Subject: Tracked sprayer for narrow rows

We grow row crops on soft, sloping ground where a tractor packs the soil and a man with a knapsack breathes the mist. We want a driverless electric sprayer on tracks, steered by a 2.4 GHz hand transmitter, with two spray arms at the front that are set by hand. We would take 100 a year.

It carries a payload of 70 kg, with at least 55 litres of spray, and puts out at least 3.5 l/min. Full, it should climb and hold on 20 degrees and travel at 4 km/h or more. Please keep ground pressure on soft soil under 10 kPa and leave 70 mm under the body.

With the arms raised it must pass through alleys 1.0 m wide. The outermost nozzles must be settable anywhere from low crops, 0.35 m above the ground, up to 1.2 m, in steps if need be. With the arms nearly level they should stand at least 1.4 m apart.

It travels on a trailer bed 1.5 m long, and our ramps allow 230 kg empty. The system is 48 V, with 2.2 kW of rated power in all, and should last a morning of 3.5 hours. Our chargers give 58 V at 7 A through a GX16 plug.

It works in rain, mud and its own mist. A stop button must halt tracks and spray, downhill too, even if the software hangs. If the machine dies in a row, one person must be able to free the tracks and tow it out.

The maker is a farm machinery firm with the usual machine, sheet-metal and welding shops. It buys from foundries, forges, extruders, plastics and rubber moulders, platers and electronics houses.

---

## What a full tank on 20 degrees asks

The pieces add up to about 203 kg, which is the empty mass specified. With the payload that makes 203 + 70 = 273 kg, or 2.68 kN.

- **Climbing:** 916 N of slope force plus 277 N of rolling resistance (coefficient 0.11), over two sprockets of 115 mm pitch radius, is 68 Nm each.
- **Holding:** the slope force alone is 52 Nm each.
- **Turning on the spot:** with ground friction of 0.7, about 87 Nm each for a few seconds.

## Fitting everything between two tracks

| Choice | Taken | Alternative | Why it loses |
|---|---|---|---|
| Track width | 180 mm | 150 mm | 2,678 N / (2 x 0.15 x 0.877 m) = 10.2 kPa, over the limit |
| Motors | lengthwise, on right-angle reducers | across, in line with the sprockets | motor, brake and encoder are 238 mm long; two need 476 mm and the hull has 451 mm inside |
| Tank | behind the battery, 81 mm behind the middle of the ground contact | in front, about 357 mm ahead of it | 70 kg would tip the machine forward with 245 Nm instead of backward with 56 Nm |
| Holding a boom | perforated strut, 103 mm lever at 32 degrees | clamp at the hinge, 12 mm radius | 100 N at the tip is 66 Nm: 0.64 kN in the strut, 5.5 kN at the clamp |

The tracks stand 850 mm wide outside and 490 mm apart inside. The hull is 456 mm wide. Two box-section cross members, 60 x 30 x 2.5, pass through it and carry the track frames. If the front one carried a whole 3 g jolt, each of its ends would take 4 kN at 107 mm outside the hull wall: 430 Nm / 4,030 mm3 = 107 MPa, against 235 MPa at yield.

## Keeping the track's pull out of the reducer

Each motor gives 3.8 Nm. Through 22:1 at 92 % that is 77 Nm, and 154 Nm at peak. At 2,500 rpm the sprocket turns at 114 rpm and moves 720 mm of track a turn, so the machine does 4.9 km/h. The 8 Nm motor brake holds 8 x 22 = 176 Nm.

With the brakes lifted on 20 degrees, a full machine can run off: 916 N of slope force against 277 N of rolling resistance. So the release handle has no lock. It springs back and closes the brakes when let go, and whoever tows keeps a hand or a line on it.

A stone in the track can raise the pull on the sprocket to 4.5 kN, and peak torque in reverse adds 154 Nm / 115 mm = 1.3 kN. Carried by the reducer alone, this 5.8 kN would act 116 mm outside its flange. I put the 30 mm shaft in its own flanged housing on two 6206 bearings, 63.5 mm apart, with the sprocket 47 mm beyond the outer one. The shaft then sees 5.8 kN x 47 mm = 273 Nm, or 103 MPa in bending. The outer bearing takes 10.1 kN, against a static rating of about 11 kN: a thin margin, even for rare shocks, and the ground's push under the sprocket isn't in it. That has to be added before release; if it is too much, the bearing must be a 6306 in a wider housing.

## A track that can swallow a stone

Each track frame is a folded 4 mm channel with four rollers at 155 mm pitch. The rear idler sits in a fork that slides 50 mm. An M16 screw pushes it back and bears on a polyurethane spring set to 2.3 kN, which gives another 7 mm to a stone. Drawing the idler in by 40 mm lets the track be wound on. That leaves only 10 mm of travel for stretch, which takes up 20 mm of track, or 0.8 % of its length; its maker has yet to say whether that is enough.

Where the track runs onto the sprocket, at the top going forward and at the bottom in reverse, it would draw in a hand. A 4 mm plate closes both places from outside, held to the track frame by three M6 screws. It stands 52 mm outside the sprocket, with 8 mm to the track at the top and 15 mm at the bottom. In front it leaves an opening up to 75 mm wide for mud. A hand pushed in there can still reach the teeth. So can one that reaches forward from behind the plate, where about 70 mm stay open between the track frame and the track's top run. Neither may stay so: the plate must reach further forward, with mud slots too narrow for a hand, and a strip must close the gap above the frame. Whether the mud gets out is to be tested.

## Booms that stay where they are put

The booms are 25 x 25 x 2 square tube. Each hinges 798 mm above the ground, and a strut with holes at 52 mm pitch (40 mm to the last) closes the triangle. The settings are 61, 32, 8, -12, -29, -45 and -60 degrees. For 8 degrees the strut's foot also moves up one hole, so that its end misses a nozzle. Friction washers hold an unlocked boom with an estimated 7 Nm against its 6 Nm of weight.

The strut is 3 x 25 mm. Over 364 mm it buckles at about 880 N, which is some 135 N pushed square to the boom at its tip; at 61 degrees it is under 60 N. That is too weak: a bent strut is a flat part to replace, but it gives way under the boom. It must be made thicker; 5 mm would bear 4.6 times as much.

## Liquid behind the bulkhead, electrics in front

The diaphragm pump gives 8 l/min and the four nozzles take 1 l/min each. The surplus returns through the relief valve and stirs the tank. The solenoid comes after the relief valve, so stirring goes on with the spray off.

No hose enters the electrics bay. A fan draws air through the front grille, and it leaves by slots high in the bulkhead. That air can carry mist, so the motor driver is potted and the control board sits in a sealed box. Leads pass the bulkhead and the hull's front in grommets.

A stop button at the rear alone would be out of reach for whoever stands in the machine's way. A second sits in front, on the boom frame's top rail, 0.83 m above the ground. Each has two contacts, in series with the other's. The first drops the contactor, pump relay and spray valve. The second takes the supply from the driver's gate drivers and the brake outputs, whatever the software does.

## Making 100 a year

No press tool for steel pays at this volume, so shapes come from flat blanks, straight bends and sawn tube.

| Pieces | Material | Process |
|---|---|---|
| Hull, deck, tray, track frames, sprocket guards, lugs, struts, stop tab, tow eye | S235, 2 to 10 mm | laser, brake, weld, powder coat |
| Cross members, boom frame, booms | S235 tube | saw, drill in a jig, weld |
| Hood; shroud | DC01; aluminium 5052, both 1.5 mm | laser, brake, weld |
| Sprockets; idler wheels | 450 HB wear steel; S235, both 12 mm | laser, drill |
| Shafts, axles, sprocket hubs, spacers | C45 | turn, zinc plate |
| Rollers, idler hubs, output housings | 6061-T6 | turn |
| Tank | HDPE, 5 mm | rotational moulding |
| Manifold | acetal | saw, mill, tap |
| Straps, manifold plate, pivot sleeves | stainless 304 | laser and brake; turn |

Bought: tracks, gear motors, bearings, seals, battery, driver, radio, pump, valves, nozzles, lamps and fittings.

## Building it and getting back in

The finished track frames slide in from the sides, under the welded hull's cross members. The gear motors are lowered in, and the output housings go through the walls to meet them. Sprockets, tracks and sprocket guards follow, then the electrics and pump, deck, tank and shroud, battery and hood, and last the booms.

For service, four wing nuts free the manifold plate and two latches free the hood. It then slides off its pins with no hose opened. Under the battery, an opening in the deck leads to driver and control box.

## Check against the brief

| Target | Verdict |
|---|---|
| 70 kg payload, 55 l | met: about 63 l (416 x 494 x 318 mm inside, less bevels and grooves); 70 kg puts about 28 MPa on the tray's two ribs, 85 in a 3 g jolt, of 235 |
| 3.5 l/min | met: 4 l/min, so a tank lasts about 16 minutes |
| 20 degrees, full | met on torque: 68 of 77 Nm climbing, 52 of 176 Nm holding; grip to be tested |
| 4 km/h | met: 4.9 |
| 10 kPa | met as a mean: 8.5, with the whole track width bearing; the peak under the heavier end is to be tested. Missed as a peak on 20 degrees: a load shift of 37 mm brings the lower end to 10, and the full tank alone makes 46. Tracks must be longer or wider, unless the buyer means the mean |
| 70 mm clearance | met on firm ground: 82; with the 22 mm lugs sunk in, 60, so the hull must sit higher if the buyer counts from there |
| 1.0 m alley | met: about 0.90 m with the booms at 61 degrees |
| Outer nozzles 0.35 to 1.2 m | met in steps of 0.12 to 0.25 m, from 0.27 to 1.40 m |
| 1.4 m apart | met: 1.55 m at 8 degrees |
| 1.5 m trailer bed | met: 1.33 m, nozzles forward and idler out |
| 230 kg empty | met: 203 by the sum of pieces |
| 48 V, 2.2 kW | met: ratings add up to 2.15 kW; input at full motor load, with losses, to be measured |
| 3.5 hours | to be tested: 2,400 Wh at an estimated mean of 550 W gives 4.4 |
| 58 V, 7 A, GX16 charger | met: socket on the hood; 50 Ah takes about 7 hours |
| 2.4 GHz steering | receiver and antenna fitted; the hand transmitter is bought with the receiver, as a paired set; its range to be tested |
| Rain, mud and mist | to be tested: the driver is potted and the control box sealed, but the fuses rely on the hood |
| Stop without software | provided; to be tested downhill |
| Free and tow | one handle lifts both brakes while it is held, and a tow eye is fitted; the pull on the handle, drag through the reducers, and the hull's thin sheet behind the eye, to be tested |

One more need is missed, and it too holds up the release: the boom hinges have short welds and little friction in hand. The friction must be doubled to about 14 Nm, and the welds lengthened until a boom that catches on a post in driving bends its lugs before it tears them off; the strut is no help in that direction.

Two things have to be worked out first: the squeeze that the top rail's 2 mm wall can bear under the friction washers, and the load at which the lugs bend, which sets the length of the welds. The model that follows has none of the changes called for here and above.

design.py (build123d, millimetres) builds the pieces and their assembly, and ends with product, the parts list, where each made piece names the folder of its shop programs. Its other words: bodies: what moves as one, the first standing still; joins: how the copies of a body hold; joints: a tree, each at 0 in the pose drawn; stops: copies that meet at the end of a range; couples: gears, screws, belts and cables; rolls: how it runs on the floor; cables: drawn only; order: each copy with the way it comes from, and how far; show: about six seconds of the product at work; along: threaded on before the wire is fixed; carries: the load of its use; yearly: how many are made in a year; spec: the ratings, loads, sizes and flows of such a product; drives: what moves each axis; tools: tool points with their payload. Part 1 of 4:

FILE: design.py
"""Radio-controlled crop sprayer on rubber tracks, with two hand-set booms.

The lamps and booms are at the front (-y), so the machine's left side is +x.
y = 0 is the deck's front edge. Hull, deck and covers are drawn from that datum.
"""
from functools import cache
from math import acos, atan, atan2, cos, degrees, hypot, pi, radians, sin, tan

from build123d import *


SIDES = {"left": 1, "right": -1}
BOTH = (1, -1)
CLEAR = {3: 3.4, 4: 4.5, 5: 5.5, 6: 6.6, 8: 9, 10: 11, 16: 17}  # ISO 273 medium, but fine for M16
COARSE_M6 = 7  # ISO 273 coarse, over the welded hull's nuts
CLINCH_HOLE = {4: 5.4, 5: 6.4, 6: 8.7}
G14, G14_PITCH = 13.16, 1.337  # ISO 228 G1/4
G38 = 16.66  # ISO 228 G3/8, with the pitch of G1/4
G12, G12_PITCH = 20.96, 1.814  # ISO 228 G1/2

# ---- tracks: 180 x 72 x 34 rubber track on steel cores
WIDTH, TRACK_W, LINK, LINKS, TEETH = 850, 180, 72, 34, 10
TRACK_X = (WIDTH - TRACK_W) / 2
RUNNING, CARCASS, TREAD = 12, 12, 34  # from the cords to the running face, the tread's base and the lugs' tops
POCKET_W, POCKET_L, POCKET_TOP, FIRST_POCKET = 20, 42, 9, 30
HORN_IN, HORN_OUT, HORN_H = 9, 22, 16  # guide horns
PITCH_R = TEETH * LINK / 2 / pi
SPROCKET_Y, SPROCKET_Z = 230, PITCH_R + TREAD
IDLER_D = 188
IDLER_R = IDLER_D / 2 + RUNNING
IDLER_Z = IDLER_R + TREAD
STRAIGHTS = LINKS * LINK - pi * (PITCH_R + IDLER_R)
SPAN = STRAIGHTS / 2 - 4 * (PITCH_R - IDLER_R) ** 2 / STRAIGHTS
FALL = 2 * atan((PITCH_R - IDLER_R) / SPAN)  # slope of the top run
IDLER_Y = SPROCKET_Y + SPAN
PHASE = 90 - degrees(FALL + FIRST_POCKET / PITCH_R)  # the sprocket's first tooth

# ---- hull
HULL_HALF, HULL_T, END_T, HULL_FRONT, HULL_REAR = 228, 2.5, 3, 97, 1040
BELLY, CHIN_Y, CHIN_Z, RIM = 82, 146, 128, 326
FLOOR, HULL_IN = BELLY + HULL_T, HULL_HALF - HULL_T
LEDGE = 30  # inward flange under the tank
GRILLE_Z, GRILLE_CELLS, GRILLE_PITCH, GRILLE_HOLE = 219, 6, 20, 17
GRILLE_SCREWS = [(s * 68, GRILLE_Z + k * 58) for s in BOTH for k in BOTH]
FAN, FAN_T, FAN_HOLES, FAN_PLATE_T, FILTER_T = 120, 25, 105, 4, 1
LEAD_HOLES = [(s * 170, 300) for s in BOTH]  # lamp leads
COAX_HOLE, COAX_WAY = (66, 300), (66, 46)  # the antenna's lead, in hull front and deck
STOP_HOLES, STOP_WAYS = [(-66, 300), (-50, 300)], [(-66, 46), (-50, 46)]  # the front stop button's leads, likewise
OUTRIGGER_W, OUTRIGGER_T, OUTRIGGER_Y = 40, 10, (8, 138)  # carry the boom frame under the deck's overhang
BOSS_D, BOSS_H = 18, 10  # for driver, control box and pump
MOUNT_Z = FLOOR + BOSS_H
CROSS_W, CROSS_H, CROSS_T, CROSS_L, CROSS_YS = 60, 30, 2.5, 780, (610, 900)
CROSS_R, CROSS_KEY_HOLE = 4.5, 18  # the hole is the way in for screw and key
BULKHEAD_T, PANEL_Z, PANEL_EARS = 2, 270, 42
BULKHEAD_Y = CROSS_YS[0] - CROSS_W / 2 - BULKHEAD_T
PANEL_X = {"converter": -85, "contactor": 55}
SIGNAL_WAY, POWER_WAY = (-150, 270), (190, 290)  # grommets in the bulkhead
AIR_XS, AIR_Z = (-30, -10, 10, 100, 120, 140, 160), 275  # the bulkhead's only slots, high above any spill
RELEASE_X = 72  # the brakes' release cables
BIG_GROMMET, SUCTION_GROMMET, SMALL_GROMMET, LEAD_GROMMET = 28, 25, 15, 10  # their holes
DRAINS = [(s * 90, 550, 10) for s in BOTH] + [(s * 150, y, 16) for s in BOTH for y in (660, 1000)]  # with their sizes
STRINGER_W, STRINGER_H, STRINGER_T, STRINGER_R = 50, 25, 1.5, 3  # from hull front to bulkhead, over each drive seat
STRINGER_L = BULKHEAD_Y - HULL_FRONT - END_T
HATCH_AT, HATCH_OPEN, HATCH_SIZE, HATCH_T = (-70, 175), (200, 104), (246, 150), 2
HATCH_SCREWS = [(s * 112, k * 64) for s in BOTH for k in (-1, 0, 1)]
ISOLATOR_AT, RELEASE_AT, VALVE_AT, SUCTION_WAY, FEED_WAY = (0, 288), (-100, 288), (175, 266), (100, 222), (-190, 295)  # in the rear plate
PANEL_HOLE, CONNECTOR_HOLE = 22.3, 21.5  # IEC 60947-5-1 22 mm panel hole; G1/2 passes
EYE_T, EYE_HOLE, EYE_REACH, EYE_FOOT = 8, 28, 32, 110  # tow eye, in line with the floor

# ---- deck
DECK_T, DECK_HALF, DECK_REAR = 3, 260, 458
DECK_Z = RIM + DECK_T
WING_HALF, WING_DEPTH, WING_TOP = 343, 88, 380
DECK_SCREWS = [(s * 248, y) for s in BOTH for y in (112, 210, 327, 442)]
LAMP_X, LAMP_Y, LAMP_W, LAMP_H, LAMP_RISE = 286, 45, 98, 66, 53
LAMP_WAYS = [(s * 206, 58) for s in BOTH]
VALVE_WAY = (-212, 330)  # the solenoid's lead
GUTTER_Y, GUTTER_H, GUTTER_T, GUTTER_HALF = (452, 472), 15, 1.5, HULL_HALF + 4  # under the joint of deck and tray; it spills outside the hull
FUSE_X, FUSE_Y = {"main fuse": 146, "fuse box": -146}, 422  # under the hood
OPENING_HALF, OPENING_FRONT, OPENING_STEP, OPENING_NECK, OPENING_REAR = 135, 115, 370, 90, 438  # service opening

# ---- track frames, rollers and idlers
FRAME_W, FRAME_T, FRAME_R, FRAME_TOP, FRAME_BOTTOM = 116, 4, 5, 178, 68
FRAME_FRONT, FRAME_TAPER, FRAME_REAR = 385, 950, 1150
WEB_SLOT_Y, WEB_SLOT_W = 950, 56  # the web runs on over the idler's hub, on both sides of its disc, and takes its side load
FRAME_IN = FRAME_W - 2 * FRAME_T
PAD_T, PAD_L, PAD_W, PAD_SCREW = 10, 96, 60, 30  # tapped pads under the web
CROSS_Z = FRAME_TOP + CROSS_H / 2
ROLLER_D, ROLLER_W, ROLLER_WAIST, ROLLER_GROOVE = 94, 92, 52, 50  # the track's horns pass 5 under the waist
ROLLER_YS = (425, 580, 735, 890)
ROLLER_Z = TREAD + RUNNING + ROLLER_D / 2
WHEEL_BORE, WHEEL_SEAT, WHEEL_BEARING = 20, 47, 14  # 6204-2RS C3 bearings
LIP_D, LIP_W, BEARING_INSET = 25, 5, 5.5  # a lip seal outside each bearing runs on the spacer, whose full face lies on the inner ring
WHEEL_FLOAT, SHAFT_FLOAT = 0.3, 0.5  # room behind the outer rings, so that the bolts never clamp through the balls
HUB_CORE, AXLE_SHOULDER, AXLE_THREAD = 40, 25, 22
DISC_T, IDLER_HUB_D, IDLER_FLANGE, IDLER_PCD = 12, 60, 96, 78
CHEEK_T, FORK_H, FORK_L, BRIDGE_T = 6, 36, 160, 12
FORK_W = FRAME_IN - 1
FORK_IN = FORK_W - 2 * CHEEK_T
WHEEL_GAP = (FRAME_IN - ROLLER_W) / 2
WHEEL_SPACER = (WHEEL_BORE + 0.2, LIP_D, WHEEL_GAP + BEARING_INSET)  # bore, outside, length
IDLER_HUB_W = FORK_IN - 2 * WHEEL_GAP
ROLLER_AXLE_L, IDLER_AXLE_L = FRAME_IN - 1, FORK_IN - 1  # short, so that the bolts clamp spacers and inner rings
SLIDE, SLOT_W, GUIDE_D, GUIDE_HEAD, GUIDE_NECK, GUIDE_BORE = (-40, 10), 16.8, 16, 28, 4.9, 10.5
ANCHOR_Y, ANCHOR_T, TONGUE_W, ROLLER_ROOM = 820, 10, 44, 140
RECOIL_D, RECOIL_L, THICK_WASHER_T = 40, 33, 6  # the spring as set; free it is 40 long, and a stone in the track may push the idler 7 further in
SPANNER_WINDOW = ((ANCHOR_Y - 44, ANCHOR_Y - 1), (84, 153))  # a ring spanner swings 37 degrees
GUARD_T, GUARD_YS, GUARD_Z = 4, (400, 450, 500), 155  # the sprocket guard's screws pass above the rollers
# its corners, rearward and up from the sprocket's centre; it is open in front, for mud
GUARD = [(-30, 91, 0, 8), (10, 97, 0), (120, 86, 0), (288, 20, 0, 6), (288, -6, 0, 6), (165, -25, 0, 10), (130, -90, 0, 10), (-30, -90, 0, 8)]

# ---- track drives; z is measured outward from the hull's side
DOUBLER_T, DOUBLER_L, DOUBLER_H, WALL_HOLE = 6, 156, 123, 80.5  # the doubler reaches from the floor's bend to the stringer
DRIVE_PCD, DRIVE_FACE = 100, -HULL_T - DOUBLER_T
SPIGOT_D, HOUSING_FLANGE, HOUSING_D, HOUSING_CORE = 80, 122, 76, 54
HOUSING_IN, HOUSING_OUT, FLANGE_T = DRIVE_FACE - 3, 78, 10
SHAFT_D, SHAFT_SEAT, SHAFT_BEARING = 30, 62, 16  # 6206-2RS C3 bearings
OUTER_BEARING, COLLAR_D, COLLAR_END, SEAL_W = 52, 40, 84, 7
COLLAR_AT = OUTER_BEARING + SHAFT_BEARING
SHAFT_IN, SHAFT_OUT, END_THREAD = -108, 122, 26
KEY_W, KEY_H, KEY_DEPTH, HUB_KEYWAY = 8, 7, 4, 18.3  # DIN 6885 key for a 30 mm shaft
SPROCKET_KEY, REDUCER_KEY = (103, 32), (-60, 63)  # middle and length
HUB_L, HUB_D, HUB_FLANGE, HUB_FLANGE_T, SPROCKET_PCD = 40, 52, 96, 12, 76
SPROCKET_AT = TRACK_X - HULL_HALF - DISC_T / 2
END_WASHER_D, END_WASHER_T = 40, 8
REDUCER_W, REDUCER_REACH, MOTOR_AXIS, RATIO = 100, 84, -59, 22
MOTOR_TORQUE, MOTOR_RPM, EFFICIENCY = 3.8, 2500, 0.92  # Nm rated, twice that at peak
MOTOR_FRAME, MOTOR_PCD, MOTOR_L, BRAKE_L, ENCODER_L = 110, 130, 165, 48, 25

# ---- battery hood: its inside faces
COVER_T = 1.5
HOOD_HALF, HOOD_FRONT, HOOD_CORNER = 200 - COVER_T, 60 + COVER_T, 27
HOOD_REAR, HOOD_TOP = DECK_REAR - COVER_T, 560 - COVER_T
HOOD_BROW, HOOD_SHOULDER = 504, 512.5
HOOD_NOSE, HOOD_STEP, HOOD_CREST = (80.5, 520.5), (272, 536.5), (280, HOOD_TOP)
BOX_X, BOX_FRONT = (-52, 123), 151
SOCKET_X, SOCKET_HOLE = 35, 16.2
HANDLE_Y, HANDLE_Z, HANDLE_SPAN = 248, 366, 96  # they lift the hood, not the machine
LATCH_Y, LATCH_SCREW_ZS, KEEPER_X = 110, (378, 400), 221
HOOD_PINS, HOOD_PIN_HOLE = [(s * 150, 360) for s in BOTH], 11  # screw heads on the shroud hold the hood's back down
BATTERY, BATTERY_Y, BATTERY_PLUG_X, MAT_T = (320, 290, 170), 240, 38, 3
BATTERY_PLUG_Y, STOP_X, STOP_SIZE = (-55, 5), 130, (50, 25, 5)  # four stops on the deck hold it fore and aft
STRAP_W, STRAP_FOOT, BATTERY_STRAP_YS = 28, 28, (165, 335)
FOAM_L, FOAM_R, FOAM_T, FOAM_SET = 30, 2, 6, 4  # pads under the straps: length, corner, free and squeezed
BATTERY_STRAP_H, BATTERY_FOAM_X = MAT_T + BATTERY[2] + FOAM_SET, BATTERY[0] / 2 - 20
BATTERY_SCREWS = [(s * (BATTERY[0] / 2 + 18), y) for s in BOTH for y in BATTERY_STRAP_YS]

# ---- tank and shroud
SHROUD_HALF, SHROUD_FRONT, SHROUD_TOP, SHROUD_BEVEL, SHROUD_HOLE = 226, 460, 664, 47, 204
TANK_Y = (SHROUD_FRONT + HULL_REAR) / 2
TRAY_T, TRAY_LIP, TRAY_DAM, TRAY_WAY = 2, 27, 14, (-40, 1022)  # side lips, front lip, and the console's leads
TRAY_Z = RIM + TRAY_T
RIB, RIB_T, RIB_L, RIB_YS = 20, 1.5, 390, (660, 840)  # under the tray
TRAY_SCREWS = [(s * 208, TANK_Y + k * 268) for s in BOTH for k in BOTH]
SHROUD_SCREWS = [(TANK_Y + k * 235, TRAY_Z + 16) for k in (-1, 0, 1)]
TANK_W, TANK_L, TANK_H, TANK_WALL, TANK_BEVEL, TANK_R = 426, 504, 328, 5, 46, 18
SUMP_D, SUMP_H, FLOOR_GROOVE_L = 112, 24, 300  # in the middle of the floor, with a 45 degree wall
SIGHT_X, SIGHT_Z, SIGHT_W = -165, (350, 590), 12  # the level shows through the tank's wall
CONSOLE_HALF, CONSOLE_Z, CONSOLE_DEPTH, CONSOLE_WINDOW = 90, (500, 610), 80, (150, 80)  # on the shroud's back
STOP_AT, METER_AT = (0, HULL_REAR + 50, CONSOLE_Z[1]), (45, HULL_REAR + CONSOLE_DEPTH, 545)
NECK_D, NECK_BORE, NECK_H, NECK_PITCH, CAP_D, CAP_H = 150, 138, 25, 6, 166, 27
FILLER_HOLE = 128  # its edge carries the basket
TANK_STRAP_X, TANK_STRAP_T, TANK_GROOVE = 125, 2.5, 4
TANK_PAD_L, TANK_PAD_T, TANK_PAD_SET, TANK_PLAY = 60, 10, 6.5, 2.5  # pads, free and squeezed, and play at each end take up the moulding's 1 %
TANK_STRAP_H, TANK_STRAP_HALF = TANK_H - TANK_GROOVE + TANK_PAD_SET, TANK_L / 2 - TANK_GROOVE + TANK_PLAY
TANK_PAD_YS = (-195, -65, 65, 195)
TANK_SCREWS = [(s * TANK_STRAP_X, y) for s in BOTH for y in sorted({y for _, y in TRAY_SCREWS}, reverse=True)]
FLOAT_AT, RETURN_AT = (-60, 810), (545, 378)
GASKET_T, GASKET_SET = 2, 1.7  # the connectors' seals, free and tightened
RISER_X = -252

# ---- manifold on the hood's right side
PLATE_T, PLATE_OUT, PLATE_Y, PLATE_Z, PLATE_LEG = 3, -300, (88, 294), 505, 38
PLATE_HOLES = [(-280, 111), (-239, 111), (-280, 193), (-280, 275), (-239, 275)]
SPARE_PORT, BOOM_PORT, RELIEF_PORT, FEED_PORT = (-257, 152), (-257, 235), (-241, 193), (-249, 172)
GALLERY_X, MANIFOLD_Y, MANIFOLD_W, MANIFOLD_H, PORT_THREAD = -249, (138, 262), 68, 44, 12
CHAMBER_D, CHAMBER_L = 15.25, 38  # the solenoid's cartridge parts the booms' port from the gallery
MANIFOLD_Z = PLATE_Z - PLATE_T
PLATE_SCREW_YS, PLATE_SCREW_Z = (150, 250), MANIFOLD_Z - MANIFOLD_H / 2
STUD_YS, STUD_NUT_H = (113, 281), 4.7  # the plate comes off its studs by hand, with all hoses on
LOW_STUD_Z, APRON_EDGE = 420, 12  # a second row of studs, in an apron under the manifold, keeps the plate from tilting
STUDS = [(y, PLATE_SCREW_Z) for y in STUD_YS] + [(y, LOW_STUD_Z) for y in PLATE_SCREW_YS]
PLATE_X = -HOOD_HALF - COVER_T - STUD_NUT_H

# ---- boom frame and booms
TUBE, TUBE_T, TUBE_R, FRAME_Y = 25, 2, 2.5, 17.5
FACE_Y, BACK_Y = FRAME_Y - TUBE / 2, FRAME_Y + TUBE / 2
FOOT_L, FOOT_BOLT_X, UPRIGHT_X, UPRIGHT_BOLTS = 460, 203, 64, (491, 544)
CRUSH_D, CRUSH_WALL, CRUSH_L = 12, 2.5, TUBE - 2 * TUBE_T - 0.1
STUB, STUB_R, STUB_L = 20, 1, 100
STUB_Y = FACE_Y + TUBE_T + STUB / 2  # it lies against the upright's front wall
POST_X, LOWER_Z, PIVOT_Z, RAIL_HOLE_X = 146, 585, 798, 100
RAIL_L = 2 * POST_X + TUBE
UPRIGHT_L = LOWER_Z - TUBE / 2 - 2 - DECK_Z - TUBE
POST_L = PIVOT_Z - LOWER_Z - TUBE
BOOM_OFFSET, BOOM_HEEL, BOOM_TIP, BOOM_HOLES = 35.5, -4.7, 662, {"face": (23, 430), "top": (103, 377)}  # from the pivot: across and along the boom
HEEL_MITRE = 28  # the heel lies flat on the top rail at the boom's highest
LUG_T, LUG_PLAY, LUG_R, STRUT_LUG_T, CENTRE_LUG_T, LOCK_AT = 3, 0.5, 14, 6, 5, (205, -4)
STRUT_W, STRUT_PITCH, STRUT_STEPS, STRUT_LAST = 25, 52, 7, 404
SHIM_T, SHIM_W = 1, 7  # the pivot lugs are welded on over shims, as thick as the friction washers
FRICTION_D, CONE_T = 24, 1.5  # conical washers press the lugs onto the friction washers: 7 Nm holds an unlocked boom
LUG_TOP, PIVOT_FACE = BOOM_OFFSET - TUBE / 2 + SHIM_W, SHIM_T + LUG_T
SLEEVE_D, SLEEVE_BORE, BUSH_PLAIN = 10, 6.2, 16  # the lock bush's mouth takes the screw's plain shank
PIVOT_SLEEVE_L, BUSH_L, BUSH_HEAD = TUBE + 2 * (PIVOT_FACE - 0.4), TUBE + LUG_PLAY, (14, 2)
NOZZLE_AT, PIPE_AT, SWIVEL_AT, SPRAY_RISE = (277, 647), (12, 20), (34, 44), 35
LINK_D, LINK_WALL, LINK_SEAT = 10, 1, 30
LINK_L = NOZZLE_AT[1] - NOZZLE_AT[0] - 2 * LINK_SEAT
CLIP_LEAN = {1: 14, -1: 29}
ANTENNA_Y, ANTENNA_Z, ANTENNA_HOLE, TAB_W, TAB_T = 49, 665, 10.5, 20, 3  # behind the left post
FRONT_STOP, STOP_TAB_W = (0, BACK_Y + 24, PIVOT_Z + TAB_T), 40  # behind the top rail

# ---- electrics and pump in the hull
DRIVER_Y, DRIVER_SCREWS = 225, [(s * 40, k * 68) for s in BOTH for k in BOTH]
CASE_Y, CASE, CASE_WALL, BOBBIN_H = 377, (170, 130, 48), 3, 15
CASE_Z = MOUNT_Z + BOBBIN_H
BOBBINS = [(s * 45, k * 35) for s in BOTH for k in BOTH]
LID_SCREWS = [(s * 78, k * 58) for s in BOTH for k in BOTH]
BOARD, BOARD_T, BOARD_Y, BOARD_Z = (144, 66), 1.6, 5, 9
BOARD_SCREWS, RECEIVER_PLUG = [(s * 67, k * 28) for s in BOTH for k in BOTH] + [(1, 14)], (0, -23)
# Two unlike sockets, so that no plug fits the wrong one: middle, pitch, and the poles of each lead from -x
SOCKETS = [(-29.5, 3.5, {"front stop": 2, "supply": 2, "valve": 2, "stop": 2, "pump relay": 2, "level": 2, "contactor": 2}),
           (26, 3.81, {"right lamp": 2, "fan": 2, "left lamp": 2, "driver": 3})]
PLUG_X = {name: x + pitch * (sum(list(leads.values())[:k]) + (poles - sum(leads.values())) / 2)
          for x, pitch, leads in SOCKETS for k, (name, poles) in enumerate(leads.items())}
PLUG_Z = BOARD_Z + BOARD_T + 4
PUMP_AT, PUMP_AXIS = (-20, 700), 62
PUMP_SCREWS = [(s * 47, y) for s in BOTH for y in (55, 125)]
BOSSES = [(u + x, v + y) for (u, v), feet in (((0, DRIVER_Y), DRIVER_SCREWS), ((0, CASE_Y), BOBBINS), (PUMP_AT, PUMP_SCREWS)) for x, y in feet]


def boom_angle(strut):
    """The boom's slope with that length of strut between its foot and the lock screw."""
    post, arm = PIVOT_Z - LOWER_Z, hypot(*LOCK_AT)
    return degrees(acos((post**2 + arm**2 - strut**2) / (2 * post * arm)) - atan2(LOCK_AT[1], LOCK_AT[0])) - 90


def strut_angle(strut):
    post, arm = PIVOT_Z - LOWER_Z, hypot(*LOCK_AT)
    return 90 - degrees(acos((post**2 + strut**2 - arm**2) / (2 * post * strut)))


BOOM_ANGLE, STRUT_ANGLE = boom_angle(STRUT_STEPS * STRUT_PITCH), strut_angle(STRUT_STEPS * STRUT_PITCH)

# ---------------------------------------------------------------- features
UP, DOWN, FORE, AFT = (0, 0, 1), (0, 0, -1), (0, -1, 0), (0, 1, 0)
CUT = Mode.SUBTRACT


def at(origin, z_dir=UP, x_dir=None):
    return Location(Plane(origin, x_dir=x_dir or ((0, 1, 0) if abs(z_dir[0]) > 0.9 else (1, 0, 0)), z_dir=z_dir))


def ring_of(count, pcd, start=0):
    return [(pcd / 2 * cos(radians(start + 360 * k / count)), pcd / 2 * sin(radians(start + 360 * k / count))) for k in range(count)]


def block(x, y, z, r=0, mode=Mode.ADD):
    """A box between limits (a single number is a size about the origin), its upright edges rounded by r."""
    x, y, z = [v if isinstance(v, tuple) else (-v / 2, v / 2) for v in (x, y, z)]
    solid = Solid.make_box(*(abs(b - a) for a, b in (x, y, z)), Plane((min(x), min(y), min(z))))
    add(solid.fillet(r, solid.edges().filter_by(Axis.Z)) if r else solid, mode=mode)


def rod(a, b, d, mode=Mode.ADD):
    way = Vector(b) - Vector(a)
    add(Solid.make_cylinder(d / 2, way.length, Plane(a, z_dir=way)), mode=mode)


def hexagon(a, b, flats, mode=Mode.ADD):
    way = Vector(b) - Vector(a)
    with BuildSketch(Plane(at(a, tuple(way.normalized())))) as s:
        RegularPolygon(flats / 2, 6, major_radius=False)
    extrude(s.sketch, way.length, mode=mode)


def turned(*profile, axis_at=Location(), mode=Mode.ADD):
    """Revolves (diameter, z) corners about Z."""
    face = Face(Wire.make_polygon([(d / 2, 0, z) for d, z in profile]))
    add(axis_at * Solid.revolve(face, 360, Axis.Z), mode=mode)


def holes(points, d, depth, way=DOWN):
    """Holes that start at the points."""
    add([Solid.make_cylinder(d / 2, depth, Plane(p, z_dir=way)) for p in points], mode=CUT)


def tapped_blind(place, d, thread, drill, depth):
    """A blind thread of that length along the place's z, in a drilled hole that ends in the drill's point."""
    turned((0, 0), (d, 0), (d, thread), (drill, thread), (drill, depth), (0, depth + 0.3 * drill), axis_at=place, mode=CUT)


def outline(*corners):
    """A flat face through (x, y, z) corners; a fourth number rounds that corner."""
    face = Face(Wire.make_polygon([c[:3] for c in corners]))
    for c in corners:
        if len(c) > 3:
            face = face.fillet_2d(c[3], [face.vertices().sort_by_distance(c[:3])[0]])
    return face


def folded(t, r, up, base, *flanges):
    """Sheet metal of thickness t and inside radius r. The panels are the corners of one face of the sheet,
    whose metal lies toward up on the base. Each flange's first two corners lie on its bend."""
    faces, normals, bends = [outline(*base)], [Vector(up).normalized()], []
    for corners in flanges:
        a, b, face = Vector(corners[0][:3]), Vector(corners[1][:3]), outline(*corners)
        along, middle = (b - a).normalized(), (a + b) / 2
        k = min(range(len(faces)), key=lambda i: faces[i].distance_to(middle))
        out = along.cross(normals[k])
        out *= -1 if faces[k].is_inside(middle + out * 0.1, 0.01) else 1
        on = along.cross(face.normal_at())
        on *= 1 if face.is_inside(middle + on * 0.1, 0.01) else -1
        angle, axis = out.get_angle(on), out.cross(on).normalized()
        radius = r + t if on.dot(normals[k]) > 0 else r
        faces.append(face)
        normals.append(normals[k].rotate(Axis((0, 0, 0), axis), angle))
        bends.append((k, len(faces) - 1, a, b, out, on, axis, angle, radius, radius * tan(radians(angle / 2))))
    for k, j, a, b, out, on, _, _, _, back in bends:
        more = (b - a).normalized() * (back + t)
        for i, way in ((k, -out), (j, on)):
            strip = Face(Wire.make_polygon([a - more - way * back, b + more - way * back, b + more + way * back, a - more + way * back]))
            faces[i] = faces[i].cut(strip).faces().sort_by(SortBy.AREA)[-1]
    solids = [Solid.extrude(face, n * t) for face, n in zip(faces, normals)]
    for k, j, a, b, out, on, axis, angle, radius, back in bends:
        along, low, high = (b - a).normalized(), 0, (b - a).length
        for i, way in ((k, -out), (j, on)):
            ends = [(Vector(v) - a).dot(along) for v in faces[i].vertices() if abs((Vector(v) - a).dot(way) - back) < 1e-4]
            low, high = max(low, min(ends)), min(high, max(ends))
        p, q, n = a + along * low - out * back, a + along * high - out * back, normals[k]
        centre = p + axis.cross(out) * radius
        solids.append(Solid.revolve(Face(Wire.make_polygon([p, q, q + n * t, p + n * t])), angle, Axis(centre, axis)))
    add(solids[0].fuse(*solids[1:], tol=1e-4).clean())


def square_tube(w, h, wall, r, z0, z1):
    with BuildSketch(Plane.XY.offset(z0)) as s:
        RectangleRounded(w, h, r)
        RectangleRounded(w - 2 * wall, h - 2 * wall, r - wall, mode=CUT)
    extrude(s.sketch, z1 - z0)


# ---------------------------------------------------------------- hull and deck
def make_hull_tub():
    rear, neck, ear = HULL_REAR - END_T, RIM - GUTTER_H - 0.2, RIM - HULL_T
    a, b = GUTTER_Y[0] - 0.5, GUTTER_Y[1] + 0.5  # the gutter's notch
    panels = []
    for s in BOTH:
        x, tip, ledge = s * HULL_HALF, s * DECK_HALF, s * (HULL_HALF - LEDGE)
        panels += [
            [(x, CHIN_Y, BELLY), (x, rear, BELLY), (x, rear, RIM), (x, b, RIM), (x, b, neck, 2), (x, a, neck, 2),
             (x, a, ear), (x, HULL_FRONT, ear), (x, HULL_FRONT, CHIN_Z), (x, CHIN_Y, BELLY + 7)],
            [(x, HULL_FRONT, ear), (x, a, ear), (tip, a, ear, 6), (tip, HULL_FRONT, ear, 5)],
            [(x, b, RIM), (x, rear, RIM), (ledge, rear, RIM), (ledge, b, RIM)]]
    with BuildPart() as p:
        x = HULL_HALF
        folded(HULL_T, HULL_T, UP, [(-x, CHIN_Y, BELLY), (x, CHIN_Y, BELLY), (x, rear, BELLY), (-x, rear, BELLY)], *panels)
        with BuildSketch(Plane.YZ):  # drive seats and cross members
            with Locations((SPROCKET_Y, SPROCKET_Z)):
                Circle(WALL_HOLE / 2)
                with Locations(ring_of(4, DRIVE_PCD, 45)):
                    Circle(CLEAR[8] / 2)
            with Locations([(y, CROSS_Z - 0.25) for y in CROSS_YS]):
                RectangleRounded(CROSS_W + 0.5, CROSS_H + 0.5, 4)
        extrude(amount=HULL_HALF, both=True, mode=CUT)
        holes([(x, y, RIM) for x, y in DECK_SCREWS + TRAY_SCREWS], CLINCH_HOLE[6], HULL_T)
        for x, y, d in DRAINS:
            holes([(x, y, FLOOR)], d, HULL_T)
    return p.part


def make_floor_boss():
    with BuildPart() as p:
        with BuildSketch():
            Circle(BOSS_D / 2)
            Circle(2.5, mode=CUT)  # M5
        extrude(amount=BOSS_H)
    return p.part


def make_outrigger():  # the left one; turned over, it is the right one
    with BuildPart() as p:
        with BuildSketch():
            with Locations((HULL_IN, OUTRIGGER_Y[0])):
                Rectangle(OUTRIGGER_W, OUTRIGGER_Y[1] - OUTRIGGER_Y[0], align=(Align.MAX, Align.MIN))
            with Locations((FOOT_BOLT_X, FRAME_Y)):
                Circle(3, mode=CUT)  # M6
            with Locations((KEEPER_X, LATCH_Y)):
                Circle(2, mode=CUT)  # M4
            with Locations(LAMP_WAYS[0]):
                Circle(LEAD_GROMMET / 2 + 2, mode=CUT)
        extrude(amount=OUTRIGGER_T / 2, both=True)
    return p.part


def make_hull_front():
    x, y = HULL_IN, CHIN_Y - 2
    with BuildPart() as p:
        folded(END_T, END_T, AFT, [(-x, HULL_FRONT, RIM), (x, HULL_FRONT, RIM), (x, HULL_FRONT, CHIN_Z), (-x, HULL_FRONT, CHIN_Z)],
               [(-x, HULL_FRONT, CHIN_Z), (x, HULL_FRONT, CHIN_Z), (x, y, FLOOR), (-x, y, FLOOR)])
        with BuildSketch(Plane.XZ.offset(-HULL_FRONT)):
            with Locations((0, GRILLE_Z)), GridLocations(GRILLE_PITCH, GRILLE_PITCH, GRILLE_CELLS, GRILLE_CELLS):
                Rectangle(GRILLE_HOLE, GRILLE_HOLE)
            with Locations(GRILLE_SCREWS):
                Circle(CLEAR[4] / 2)
            with Locations(*LEAD_HOLES, COAX_HOLE, *STOP_HOLES):
                Circle(LEAD_GROMMET / 2)
            with Locations([(s * HULL_IN, RIM) for s in BOTH]):  # seats for the outriggers
                Rectangle(2 * OUTRIGGER_W + 1, 2 * OUTRIGGER_T)
        extrude(amount=-END_T, mode=CUT)
    return p.part


def make_hull_rear():
    with BuildPart() as p:
        with BuildSketch():
            with Locations((0, (BELLY + RIM) / 2)):
                RectangleRounded(2 * HULL_HALF, RIM - BELLY, 2 * HULL_T)
            with Locations(HATCH_AT):
                RectangleRounded(*HATCH_OPEN, 12, mode=CUT)
                with Locations(HATCH_SCREWS):
                    Circle(CLINCH_HOLE[6] / 2, mode=CUT)
            for place, d in ((ISOLATOR_AT, PANEL_HOLE), (RELEASE_AT, PANEL_HOLE), (VALVE_AT, CONNECTOR_HOLE), (SUCTION_WAY, SUCTION_GROMMET), (FEED_WAY, SMALL_GROMMET)):
                with Locations(place):
                    Circle(d / 2, mode=CUT)
        extrude(amount=END_T)
    return p.part


def make_tow_eye():
    with BuildPart() as p:
        with BuildSketch() as s:
            Polygon((-EYE_FOOT / 2, 0), (EYE_FOOT / 2, 0), (EYE_HOLE / 2 + 6, EYE_REACH + EYE_HOLE), (-EYE_HOLE / 2 - 6, EYE_REACH + EYE_HOLE), align=None)
            fillet(s.vertices().group_by(Axis.Y)[-1], 20)
            with Locations((0, EYE_REACH)):
                Circle(EYE_HOLE / 2, mode=CUT)
        extrude(amount=EYE_T)
    return p.part


PANEL_SCREWS = [(x, PANEL_Z + k * PANEL_EARS) for x in PANEL_X.values() for k in BOTH]
FUSE_SCREWS = [(x + k * PANEL_EARS, FUSE_Y) for x in FUSE_X.values() for k in BOTH]


def make_bulkhead():  # between electrics and pump, welded tight to floor and sides
    x, neck, low, high = HULL_IN - 0.2, HULL_HALF - LEDGE - 0.5, FLOOR + 0.2, RIM - HULL_T - 0.2
    left = [(x, low, 0, HULL_T), (x, high, 0, HULL_T), (neck, high, 0), (neck, RIM - 0.2, 0)]
    with BuildPart() as p:
        with BuildSketch():
            add(outline(*left, *[(-c[0], *c[1:]) for c in reversed(left)]))
            with Locations(SIGNAL_WAY, POWER_WAY):
                Circle(BIG_GROMMET / 2, mode=CUT)
            with Locations([(s * RELEASE_X, SPROCKET_Z) for s in BOTH]):
                Circle(CLEAR[8] / 2, mode=CUT)
            with Locations(PANEL_SCREWS):
                Circle(CLINCH_HOLE[4] / 2, mode=CUT)
            with Locations([(u, AIR_Z) for u in AIR_XS]):
                SlotOverall(50, 10, rotation=90, mode=CUT)
        extrude(amount=BULKHEAD_T)
    return p.part


def make_drive_doubler():
    with BuildPart() as p:
        with BuildSketch():
            RectangleRounded(DOUBLER_L, DOUBLER_H, 6)
            Circle(WALL_HOLE / 2, mode=CUT)
            with Locations(ring_of(4, DRIVE_PCD, 45)):
                Circle(CLEAR[8] / 2, mode=CUT)
        extrude(amount=DOUBLER_T)
    return p.part


STRINGER_VENT = (0, -STRINGER_H / 2, STRINGER_L - 20)


def make_stringer():  # takes the sprocket's tilting moment off the hull's side
    with BuildPart() as p:
        square_tube(STRINGER_W, STRINGER_H, STRINGER_T, STRINGER_R, 0, STRINGER_L)
        holes([STRINGER_VENT], 5, STRINGER_T, AFT)
    return p.part


CROSS_SCREW_XS = [s * TRACK_X + k * PAD_SCREW for s in BOTH for k in BOTH]


def make_cross_member():
    with BuildPart() as p:
        square_tube(CROSS_W, CROSS_H, CROSS_T, CROSS_R, -CROSS_L / 2, CROSS_L / 2)
        holes([(0, -CROSS_H / 2, z) for z in CROSS_SCREW_XS], CLEAR[10], CROSS_T, AFT)
        holes([(0, CROSS_H / 2, z) for z in CROSS_SCREW_XS], CROSS_KEY_HOLE, CROSS_T, FORE)
    return p.part


def make_fan_plate():
    with BuildPart() as p:
        with BuildSketch():
            RectangleRounded(154, 134, 6)
            Circle(FAN / 2 - 3, mode=CUT)
            with Locations([(x, z - GRILLE_Z) for x, z in GRILLE_SCREWS]):
                Circle(2, mode=CUT)  # M4
            with GridLocations(FAN_HOLES, FAN_HOLES, 2, 2):
                Circle(2, mode=CUT)  # M4
        extrude(amount=FAN_PLATE_T)
    return p.part


def make_hatch():
    with BuildPart() as p:
        with BuildSketch():
            RectangleRounded(*HATCH_SIZE, 10)
            with Locations(HATCH_SCREWS):
                Circle(CLEAR[6] / 2, mode=CUT)
            with GridLocations(92, 14, 2, 7):  # air outlet
                SlotOverall(80, 6, mode=CUT)
        extrude(amount=HATCH_T)
    return p.part


def stepped(half, front, step, neck, rear):
    """A rectangle with a narrower neck behind it."""
    left = [(half, front), (half, step), (neck, step), (neck, rear)]
    return outline(*[(x, y, 0, 6) for x, y in left + [(-x, y) for x, y in reversed(left)]])


def service_opening(lip):
    """Under the battery, the way to driver, control box and motors; behind it, the leads' way down."""
    return stepped(OPENING_HALF - lip, OPENING_FRONT + lip, OPENING_STEP - lip, OPENING_NECK - lip, OPENING_REAR - lip)


def make_deck():
    right = [(WING_HALF, 0, RIM), (WING_HALF, WING_DEPTH, RIM), (DECK_HALF, WING_DEPTH, RIM, 8), (DECK_HALF, DECK_REAR, RIM, 10)]
    ends = [[(s * WING_HALF, 0, RIM), (s * WING_HALF, WING_DEPTH, RIM), (s * WING_HALF, WING_DEPTH, WING_TOP, 6), (s * WING_HALF, 0, WING_TOP, 6)] for s in BOTH]
    with BuildPart() as p:
        folded(DECK_T, DECK_T, UP, right + [(-c[0], *c[1:]) for c in reversed(right)], *ends)
        with BuildSketch(Plane.XY.offset(RIM)):
            with Locations(DECK_SCREWS + [(s * FOOT_BOLT_X, FRAME_Y) for s in BOTH]):
                Circle(COARSE_M6 / 2)
            with Locations([(s * LAMP_X, LAMP_Y) for s in BOTH]):
                Circle(CLEAR[8] / 2)
            with Locations(BATTERY_SCREWS):
                Circle(CLINCH_HOLE[6] / 2)
            with Locations(FUSE_SCREWS):
                Circle(CLINCH_HOLE[4] / 2)
            with Locations([(s * KEEPER_X, LATCH_Y) for s in BOTH]):
                Circle(CLEAR[5] / 2)
            with Locations(*LAMP_WAYS, VALVE_WAY, COAX_WAY, *STOP_WAYS):
                Circle(LEAD_GROMMET / 2)
        extrude(amount=DECK_T, mode=CUT)
        extrude(Pos(0, 0, RIM) * service_opening(0), DECK_T, dir=UP, mode=CUT)
    return p.part


def make_gutter():
    edge = lambda y, z: [(-GUTTER_HALF, y, z), (GUTTER_HALF, y, z)]
    low = RIM - GUTTER_H
    with BuildPart() as p:
        folded(GUTTER_T, GUTTER_T, UP, edge(GUTTER_Y[0], low) + edge(GUTTER_Y[1], low)[::-1], *[edge(y, low) + edge(y, RIM)[::-1] for y in GUTTER_Y])
    return p.part


def make_battery_stop():
    w, h, t = STOP_SIZE
    with BuildPart() as p:
        extrude(outline((-w / 2, 0, 0), (w / 2, 0, 0), (w / 2, h, 0, 6), (-w / 2, h, 0, 6)), t / 2, both=True)
    return p.part


# ---------------------------------------------------------------- track frames
def make_track_frame():
    x, low = FRAME_IN / 2, FRAME_TOP - FRAME_T
    legs = [[(s * x, FRAME_FRONT, low), (s * x, FRAME_REAR, low), (s * x, FRAME_REAR, IDLER_Z - 28, 20),
             (s * x, FRAME_TAPER, FRAME_BOTTOM, 60), (s * x, FRAME_FRONT, FRAME_BOTTOM, 20)] for s in BOTH]
    with BuildPart() as p:
        folded(FRAME_T, FRAME_R, UP, [(-x, FRAME_FRONT, low), (x, FRAME_FRONT, low), (x, FRAME_REAR, low), (-x, FRAME_REAR, low)], *legs)
        with BuildSketch(Plane.XY.offset(low)), Locations((0, FRAME_REAR)):
            SlotOverall(2 * (FRAME_REAR - WEB_SLOT_Y), WEB_SLOT_W, rotation=90)
        extrude(amount=FRAME_T, mode=CUT)
        fillet(p.edges().filter_by(Axis.Z).sort_by_distance((0, FRAME_REAR, low))[:2], 6)
        with BuildSketch(Plane.YZ):
            with Locations([(y, ROLLER_Z) for y in ROLLER_YS]):
                Circle(10.5 / 2)
            with Locations((IDLER_Y + sum(SLIDE) / 2, IDLER_Z)):  # its ends stop the idler
                SlotOverall(SLIDE[1] - SLIDE[0] + GUIDE_D, SLOT_W)
            with Locations([((a + b) / 2, 116) for a, b in zip(ROLLER_YS[:2], ROLLER_YS[1:3])]):  # mud windows
                RectangleRounded(100, 52, 16)
            with Locations(tuple(sum(limits) / 2 for limits in SPANNER_WINDOW)):
                RectangleRounded(*[b - a for a, b in SPANNER_WINDOW], 4)
            with Locations([(y, GUARD_Z) for y in GUARD_YS]):  # in both legs, so that one frame fits either side
                Circle(CLINCH_HOLE[6] / 2)
        extrude(amount=FRAME_W, both=True, mode=CUT)
        holes([(k * PAD_SCREW, y, FRAME_TOP) for k in BOTH for y in CROSS_YS], 12, FRAME_T)
    return p.part


def make_frame_pad():
    with BuildPart() as p:
        with BuildSketch():
            RectangleRounded(PAD_L, PAD_W, 6)
            with GridLocations(2 * PAD_SCREW, 0, 2, 1):
                Circle(5, mode=CUT)  # M10
        extrude(amount=PAD_T)
    return p.part


def tee(width, top, bevel):
    """A cross plate whose tongue runs in the rollers' waist; y = 0 is the tension screw."""
    x, wing, foot = width / 2, ROLLER_ROOM - IDLER_Z, -FORK_H / 2
    half = [(TONGUE_W / 2, foot, 0, 4), (TONGUE_W / 2, wing, 0, 4), (x, wing, 0), *([(x, top - bevel, 0), (x - bevel, top, 0)] if bevel else [(x, top, 0)])]
    return outline(*half, *[(-c[0], *c[1:]) for c in reversed(half)])


def make_tension_anchor():
    with BuildPart() as p:
        extrude(tee(FRAME_IN - 0.4, FRAME_TOP - FRAME_T - IDLER_Z, 6), ANCHOR_T, dir=UP)
        holes([(0, 0, 0)], CLEAR[16], ANCHOR_T, UP)
    return p.part


def make_fork_bridge():
    with BuildPart() as p:
        extrude(tee(FORK_IN, FORK_H / 2 + 2, 0), BRIDGE_T, dir=UP)
        holes([(0, 0, 0)], CLEAR[16], BRIDGE_T, UP)
    return p.part


def make_fork_cheek():
    with BuildPart() as p:
        with BuildSketch():
            Circle(FORK_H / 2)
            Rectangle(FORK_L, FORK_H, align=(Align.MAX, Align.CENTER))
            Circle(10.5 / 2, mode=CUT)
        extrude(amount=CHEEK_T / 2, both=True)
    return p.part


GUIDE_OUTSIDE = [(GUIDE_D - 1, 0), (GUIDE_D, 0.5), (GUIDE_D, GUIDE_NECK), (GUIDE_HEAD, GUIDE_NECK), (GUIDE_HEAD, GUIDE_NECK + 3)]


def make_guide_bush():
    with BuildPart() as p:
        turned((GUIDE_BORE, 0), *GUIDE_OUTSIDE, (GUIDE_BORE, GUIDE_NECK + 3))
    return p.part


def axle_profile(length, wheel_width):
    """Half of a wheel's axle, from its middle: shoulder, bearing seat (k5) and lead-in."""
    seat, shoulder = WHEEL_BORE + 0.01, wheel_width / 2 - BEARING_INSET - WHEEL_BEARING
    return [(AXLE_SHOULDER, 0), (AXLE_SHOULDER, shoulder), (seat, shoulder), (seat, length / 2 - 0.6), (seat - 1.2, length / 2)]


def wheel_axle(length, wheel_width):
    with BuildPart() as p:
        turned((0, 0), *axle_profile(length, wheel_width), (10, length / 2), (10, length / 2 - AXLE_THREAD), (8.5, length / 2 - AXLE_THREAD),
               (8.5, length / 2 - AXLE_THREAD - 5), (0, length / 2 - AXLE_THREAD - 7.5))  # M10
        mirror(about=Plane.XY)
    return p.part


def make_roller_axle():
    return wheel_axle(ROLLER_AXLE_L, ROLLER_W)


def make_idler_axle():
    return wheel_axle(IDLER_AXLE_L, IDLER_HUB_W)


def spacer_outside(d, length):
    """From the end with the lead-in."""
    return [(d - 1.6, length), (d, length - 1.2), (d, 0)]


def spacer(bore, d, length):
    with BuildPart() as p:
        turned((bore, 0), (bore, length), *spacer_outside(d, length))
    return p.part


def make_wheel_spacer():
    return spacer(*WHEEL_SPACER)


def hub_bore(width):
    """Half of a wheel's bore, from its end: lead-in, seat of seal and bearing (N7, for aluminium) and core."""
    seat, end = WHEEL_SEAT - 0.02, width / 2
    floor = end - BEARING_INSET - WHEEL_BEARING - WHEEL_FLOAT
    return [(seat + 1, end), (seat, end - 0.5), (seat, floor), (HUB_CORE, floor), (HUB_CORE, 0)]


def make_roller():
    groove, end = ROLLER_GROOVE / 2, ROLLER_W / 2
    with BuildPart() as p:
        turned((ROLLER_WAIST, 0), (ROLLER_WAIST, groove), (ROLLER_D, groove), (ROLLER_D, end - 2), (ROLLER_D - 4, end), *hub_bore(ROLLER_W))
        mirror(about=Plane.XY)
    return p.part


IDLER_SCREWS = ring_of(4, IDLER_PCD, 45)
IDLER_SPIGOT, IDLER_END, IDLER_BACK = IDLER_HUB_D - 0.1, IDLER_HUB_W / 2, -DISC_T / 2 - HUB_FLANGE_T
IDLER_OUTSIDE = [(IDLER_SPIGOT - 2, -IDLER_END), (IDLER_SPIGOT, 1 - IDLER_END), (IDLER_SPIGOT, IDLER_BACK), (IDLER_FLANGE, IDLER_BACK),
                 (IDLER_FLANGE, -DISC_T / 2), (IDLER_SPIGOT, -DISC_T / 2), (IDLER_SPIGOT, IDLER_END - 1), (IDLER_SPIGOT - 2, IDLER_END)]


def make_idler_hub():
    bore = hub_bore(IDLER_HUB_W)[:-1]
    with BuildPart() as p:
        turned(*IDLER_OUTSIDE, *bore, *[(d, -z) for d, z in reversed(bore)])
        holes([(x, y, -DISC_T / 2) for x, y in IDLER_SCREWS], 8, HUB_FLANGE_T)  # M8
    return p.part


def make_idler_wheel():
    with BuildPart() as p:
        with BuildSketch():
            Circle(IDLER_D / 2)
            Circle(IDLER_HUB_D / 2 + 0.1, mode=CUT)
            with Locations(IDLER_SCREWS):
                Circle(CLEAR[8] / 2, mode=CUT)
            with PolarLocations(66, 8, start_angle=22.5):
                Circle(18, mode=CUT)
        extrude(amount=DISC_T / 2, both=True)
    return p.part


# ---------------------------------------------------------------- track drives
# the flange lies metal to metal on the hull, over anaerobic sealant
HOUSING_OUTSIDE = [(SPIGOT_D - 1.05, HOUSING_IN), (SPIGOT_D - 0.05, HOUSING_IN + 0.5), (SPIGOT_D - 0.05, 0), (HOUSING_FLANGE, 0),
                   (HOUSING_FLANGE, FLANGE_T), (HOUSING_D, FLANGE_T), (HOUSING_D, HOUSING_OUT - 1), (HOUSING_D - 2, HOUSING_OUT)]
HOUSING_BORE, INNER_SEAT = SHAFT_SEAT - 0.02, HOUSING_IN + SHAFT_BEARING + SHAFT_FLOAT  # M7
HOUSING_INSIDE = [(HOUSING_BORE + 1, HOUSING_OUT), (HOUSING_BORE, HOUSING_OUT - 0.5), (HOUSING_BORE, OUTER_BEARING), (HOUSING_CORE, OUTER_BEARING),
                  (HOUSING_CORE, INNER_SEAT), (HOUSING_BORE, INNER_SEAT), (HOUSING_BORE, HOUSING_IN + 0.5), (HOUSING_BORE + 1, HOUSING_IN)]


def make_output_housing():
    with BuildPart() as p:
        turned(*HOUSING_OUTSIDE, *HOUSING_INSIDE)
        holes([(x, y, 0) for x, y in ring_of(4, DRIVE_PCD, 45)], CLEAR[8], FLANGE_T, UP)
    return p.part


# the bearing seats are k6; reducer and hub slide on
SHAFT_SLIP, SHAFT_PRESS = SHAFT_D - 0.04, SHAFT_D + 0.01
SHAFT_PROFILE = [(SHAFT_SLIP - 2, SHAFT_IN), (SHAFT_SLIP, SHAFT_IN + 1), (SHAFT_SLIP, HOUSING_IN - 1), (SHAFT_PRESS, HOUSING_IN), (SHAFT_PRESS, COLLAR_AT),
                 (COLLAR_D - 2, COLLAR_AT), (COLLAR_D, COLLAR_AT + 1), (COLLAR_D, COLLAR_END), (SHAFT_SLIP, COLLAR_END), (SHAFT_SLIP, SHAFT_OUT - 1), (SHAFT_SLIP - 2, SHAFT_OUT)]


def make_output_shaft():
    with BuildPart() as p:
        turned((0, SHAFT_IN), *SHAFT_PROFILE, (0, SHAFT_OUT))
        for end, k in ((SHAFT_IN, 1), (SHAFT_OUT, -1)):  # M10 in both ends
            tapped_blind(at((0, 0, end), (0, 0, k)), 10, END_THREAD, 8.5, END_THREAD + 5)
        with BuildSketch(Plane.YZ.offset(SHAFT_D / 2 - KEY_DEPTH)):
            for z, length in (SPROCKET_KEY, REDUCER_KEY):
                with Locations((0, z)):
                    SlotOverall(length, KEY_W, rotation=90)
        extrude(amount=KEY_DEPTH + 1, mode=CUT)
    return p.part


SPACER = (SHAFT_D + 0.3, 38, OUTER_BEARING - HOUSING_IN - SHAFT_BEARING)  # bore, outside, length


def make_bearing_spacer():
    return spacer(*SPACER)


def make_end_washer():
    with BuildPart() as p:
        with BuildSketch():
            Circle(END_WASHER_D / 2)
            Circle(10.5 / 2, mode=CUT)
        extrude(amount=END_WASHER_T)
    return p.part


SPROCKET_SCREWS = ring_of(6, SPROCKET_PCD, 30)
HUB_FACE = SPROCKET_AT - COLLAR_END

HUB_OUTSIDE = [(HUB_D, 0), (HUB_D, HUB_FACE - HUB_FLANGE_T), (HUB_FLANGE, HUB_FACE - HUB_FLANGE_T), (HUB_FLANGE, HUB_FACE), (HUB_D, HUB_FACE),
               (HUB_D, HUB_L - 1), (HUB_D - 2, HUB_L)]


def make_sprocket_hub():
    with BuildPart() as p:
        turned((SHAFT_D + 1, 0), *HUB_OUTSIDE, (SHAFT_D, HUB_L), (SHAFT_D, 0.5))
        block((0, HUB_KEYWAY), KEY_W, (0, HUB_L), mode=CUT)
        holes([(x, y, HUB_FACE) for x, y in SPROCKET_SCREWS], 8, HUB_FLANGE_T)  # M8
    return p.part


def make_sprocket_guard():  # covers the places where the track runs on
    with BuildPart() as p:
        extrude(outline(*GUARD), GUARD_T / 2, both=True)
        holes([(y - SPROCKET_Y, GUARD_Z - SPROCKET_Z, GUARD_T / 2) for y in GUARD_YS], CLEAR[6], GUARD_T)
    return p.part


def make_sprocket():
    root, tip = PITCH_R - RUNNING, PITCH_R + POCKET_TOP - 2
    with BuildPart() as p:
        with BuildSketch() as s:
            Circle(root)
            with PolarLocations(0, TEETH):
                Polygon((root - 6, -21), (tip, -8), (tip, 8), (root - 6, 21), align=None)
            fillet(s.vertices(), 4)
            Circle(HUB_D / 2 + 0.15, mode=CUT)
            with Locations(SPROCKET_SCREWS):
                Circle(CLEAR[8] / 2, mode=CUT)
            with PolarLocations(71, 6):
                Circle(19, mode=CUT)
        extrude(amount=DISC_T)
    return p.part


# ---------------------------------------------------------------- battery hood
def on_shoulder(s, y, z):
    """A point of the hood's 45 degree top bevel."""
    return (s * (HOOD_HALF + HOOD_SHOULDER - z), y, z)


NOSE_NORMAL = Vector(0, HOOD_BROW - HOOD_NOSE[1], HOOD_NOSE[0] - HOOD_FRONT).normalized()
SOCKET_AT = Vector(SOCKET_X, (HOOD_FRONT + HOOD_NOSE[0]) / 2, (HOOD_BROW + HOOD_NOSE[1]) / 2) + NOSE_NORMAL * COVER_T


def make_hood_top():
    foot, brow = [[(s * (HOOD_HALF - HOOD_CORNER), HOOD_FRONT, z) for s in BOTH] for z in (DECK_Z, HOOD_BROW)]
    nose, step, crest, back = [[on_shoulder(s, *c) for s in BOTH] for c in (HOOD_NOSE, HOOD_STEP, HOOD_CREST, (HOOD_REAR, HOOD_TOP))]
    rear = [(s * HOOD_HALF, HOOD_REAR, z) for s, z in ((-1, HOOD_SHOULDER), (-1, DECK_Z), (1, DECK_Z), (1, HOOD_SHOULDER))]
    with BuildPart() as p:
        folded(COVER_T, COVER_T, UP, crest + back[::-1], back + rear, crest + step[::-1], step + nose[::-1], nose + brow[::-1], brow + foot[::-1])
        slope = Vector(0, HOOD_STEP[0] - HOOD_NOSE[0], HOOD_STEP[1] - HOOD_NOSE[1])
        with BuildSketch(Plane(Vector(sum(BOX_X) / 2, *HOOD_STEP) - slope.normalized() * 62, x_dir=(1, 0, 0), z_dir=Vector(1, 0, 0).cross(slope))):
            RectangleRounded(140, 90, 10)  # room for the battery's plug
        extrude(amount=COVER_T, mode=CUT)
        holes([SOCKET_AT], SOCKET_HOLE, COVER_T, -NOSE_NORMAL)
        holes([(x, HOOD_REAR, z) for x, z in HOOD_PINS], HOOD_PIN_HOLE, COVER_T, AFT)
    return p.part


def hood_side(s):
    x, front, gap = s * HOOD_HALF, HOOD_FRONT + HOOD_CORNER, 0.5
    inner = s * (HOOD_HALF - HOOD_CORNER)
    with BuildPart() as p:
        folded(COVER_T, COVER_T, (s, 0, 0), [(x, front, DECK_Z), (x, HOOD_REAR, DECK_Z), (x, HOOD_REAR, HOOD_SHOULDER), (x, front, HOOD_SHOULDER)],
               [(x, front + gap, HOOD_SHOULDER), (x, HOOD_REAR, HOOD_SHOULDER), on_shoulder(s, HOOD_REAR, HOOD_TOP), on_shoulder(s, *HOOD_CREST),
                on_shoulder(s, *HOOD_STEP), on_shoulder(s, HOOD_NOSE[0] + gap, HOOD_NOSE[1])],
               [(x, front, DECK_Z), (x, front, HOOD_SHOULDER), on_shoulder(s, *HOOD_NOSE), (inner, HOOD_FRONT, HOOD_BROW), (inner, HOOD_FRONT, DECK_Z)])
        holes([(x, HANDLE_Y + k * HANDLE_SPAN / 2, HANDLE_Z) for k in BOTH], CLEAR[5], COVER_T, (s, 0, 0))
        holes([(x, LATCH_Y, z) for z in LATCH_SCREW_ZS], CLEAR[4], COVER_T, (s, 0, 0))
        if s < 0:
            holes([(x, y, z) for y, z in STUDS], CLEAR[5], COVER_T, (s, 0, 0))
    return p.part


def make_hood_left():
    return hood_side(1)


def make_hood_right():
    return hood_side(-1)


def make_hood_box():
    (x0, x1), top, gap = BOX_X, HOOD_TOP + COVER_T, 0.5
    rise = (HOOD_STEP[1] - HOOD_NOSE[1]) / (HOOD_STEP[0] - HOOD_NOSE[0])
    low = lambda y: HOOD_NOSE[1] + (y - HOOD_NOSE[0]) * rise + COVER_T + 0.2
    rear, front, foot = HOOD_CREST[0] - 1.8, BOX_FRONT + COVER_T + gap, HOOD_STEP[0] - 2
    with BuildPart() as p:
        folded(COVER_T, COVER_T, DOWN, [(x0, BOX_FRONT, top), (x1, BOX_FRONT, top), (x1, rear, top), (x0, rear, top)],
               [(x0, BOX_FRONT, top), (x1, BOX_FRONT, top), (x1, BOX_FRONT, low(BOX_FRONT)), (x0, BOX_FRONT, low(BOX_FRONT))],
               *[[(x, front, top), (x, rear, top), (x, foot, low(foot)), (x, front, low(front))] for x in BOX_X])
    return p.part


def make_battery_mat():  # its lip keeps the leads off the opening's edge
    with BuildPart() as p:
        extrude(stepped(BATTERY[0] / 2, BATTERY_Y - BATTERY[1] / 2, BATTERY_Y + BATTERY[1] / 2, OPENING_NECK + 6, OPENING_REAR + 10), MAT_T, dir=UP)
        extrude(service_opening(2), MAT_T, dir=UP, mode=CUT)
    return p.part


def foam_pad(length, t):
    with BuildPart() as p:
        with BuildSketch():
            RectangleRounded(length, STRAP_W, FOAM_R)
        extrude(amount=t)
    return p.part


def make_strap_pad():
    return foam_pad(FOAM_L, FOAM_T)


def strap(half, height, t, screw):
    """A hat-shaped strap of thickness t, with that half width and height inside."""
    y, foot = STRAP_W / 2, half + STRAP_FOOT
    edge = lambda x, z: [(x, -y, z), (x, y, z)]
    legs = [panel for s in BOTH for panel in (edge(s * half, height) + edge(s * half, 0)[::-1], edge(s * half, 0) + [(s * foot, y, 0, 4), (s * foot, -y, 0, 4)])]
    with BuildPart() as p:
        folded(t, 3, UP, edge(-half, height) + edge(half, height)[::-1], *legs)
        holes([(s * screw, 0, 0) for s in BOTH], COARSE_M6, t, UP)
    return p.part


def make_battery_strap():
    return strap(BATTERY[0] / 2 + 0.6, BATTERY_STRAP_H, COVER_T, BATTERY_SCREWS[0][0])


def make_manifold_plate():
    x, (y0, y1), low, hem = PLATE_X, PLATE_Y, PLATE_Z - PLATE_LEG, LOW_STUD_Z - APRON_EDGE
    a, b = PLATE_SCREW_YS[0] - APRON_EDGE, PLATE_SCREW_YS[1] + APRON_EDGE
    leg = [(y1, low), (b, low), (b, hem), (a, hem), (a, low), (y0, low)]
    with BuildPart() as p:
        folded(PLATE_T, PLATE_T, DOWN, [(x, y0, PLATE_Z), (x, y1, PLATE_Z), (PLATE_OUT, y1, PLATE_Z, 10), (PLATE_OUT, y0, PLATE_Z, 10)],
               [(x, y0, PLATE_Z), (x, y1, PLATE_Z), *[(x, y, z, 6) for y, z in leg]])
        holes([(*c, PLATE_Z) for c in PLATE_HOLES], 17, PLATE_T)
        holes([(*c, PLATE_Z) for c in (SPARE_PORT, BOOM_PORT)], 21, PLATE_T)  # the fittings pass, and seal on the manifold
        holes([(*RELIEF_PORT, PLATE_Z)], 27, PLATE_T)
        holes([(x, y, PLATE_SCREW_Z) for y in PLATE_SCREW_YS] + [(x, y, z) for y, z in STUDS], CLEAR[5], PLATE_T, (-1, 0, 0))
    return p.part


# x = 0 is the gallery; the back lies on the plate's leg, and a bevel clears its bend
MANIFOLD_L, MANIFOLD_BACK = MANIFOLD_Y[1] - MANIFOLD_Y[0], PLATE_X - PLATE_T - GALLERY_X
MANIFOLD_SECTION = [(MANIFOLD_BACK - MANIFOLD_W, 0), (MANIFOLD_BACK - PLATE_T, 0), (MANIFOLD_BACK, -PLATE_T), (MANIFOLD_BACK, -MANIFOLD_H), (MANIFOLD_BACK - MANIFOLD_W, -MANIFOLD_H)]
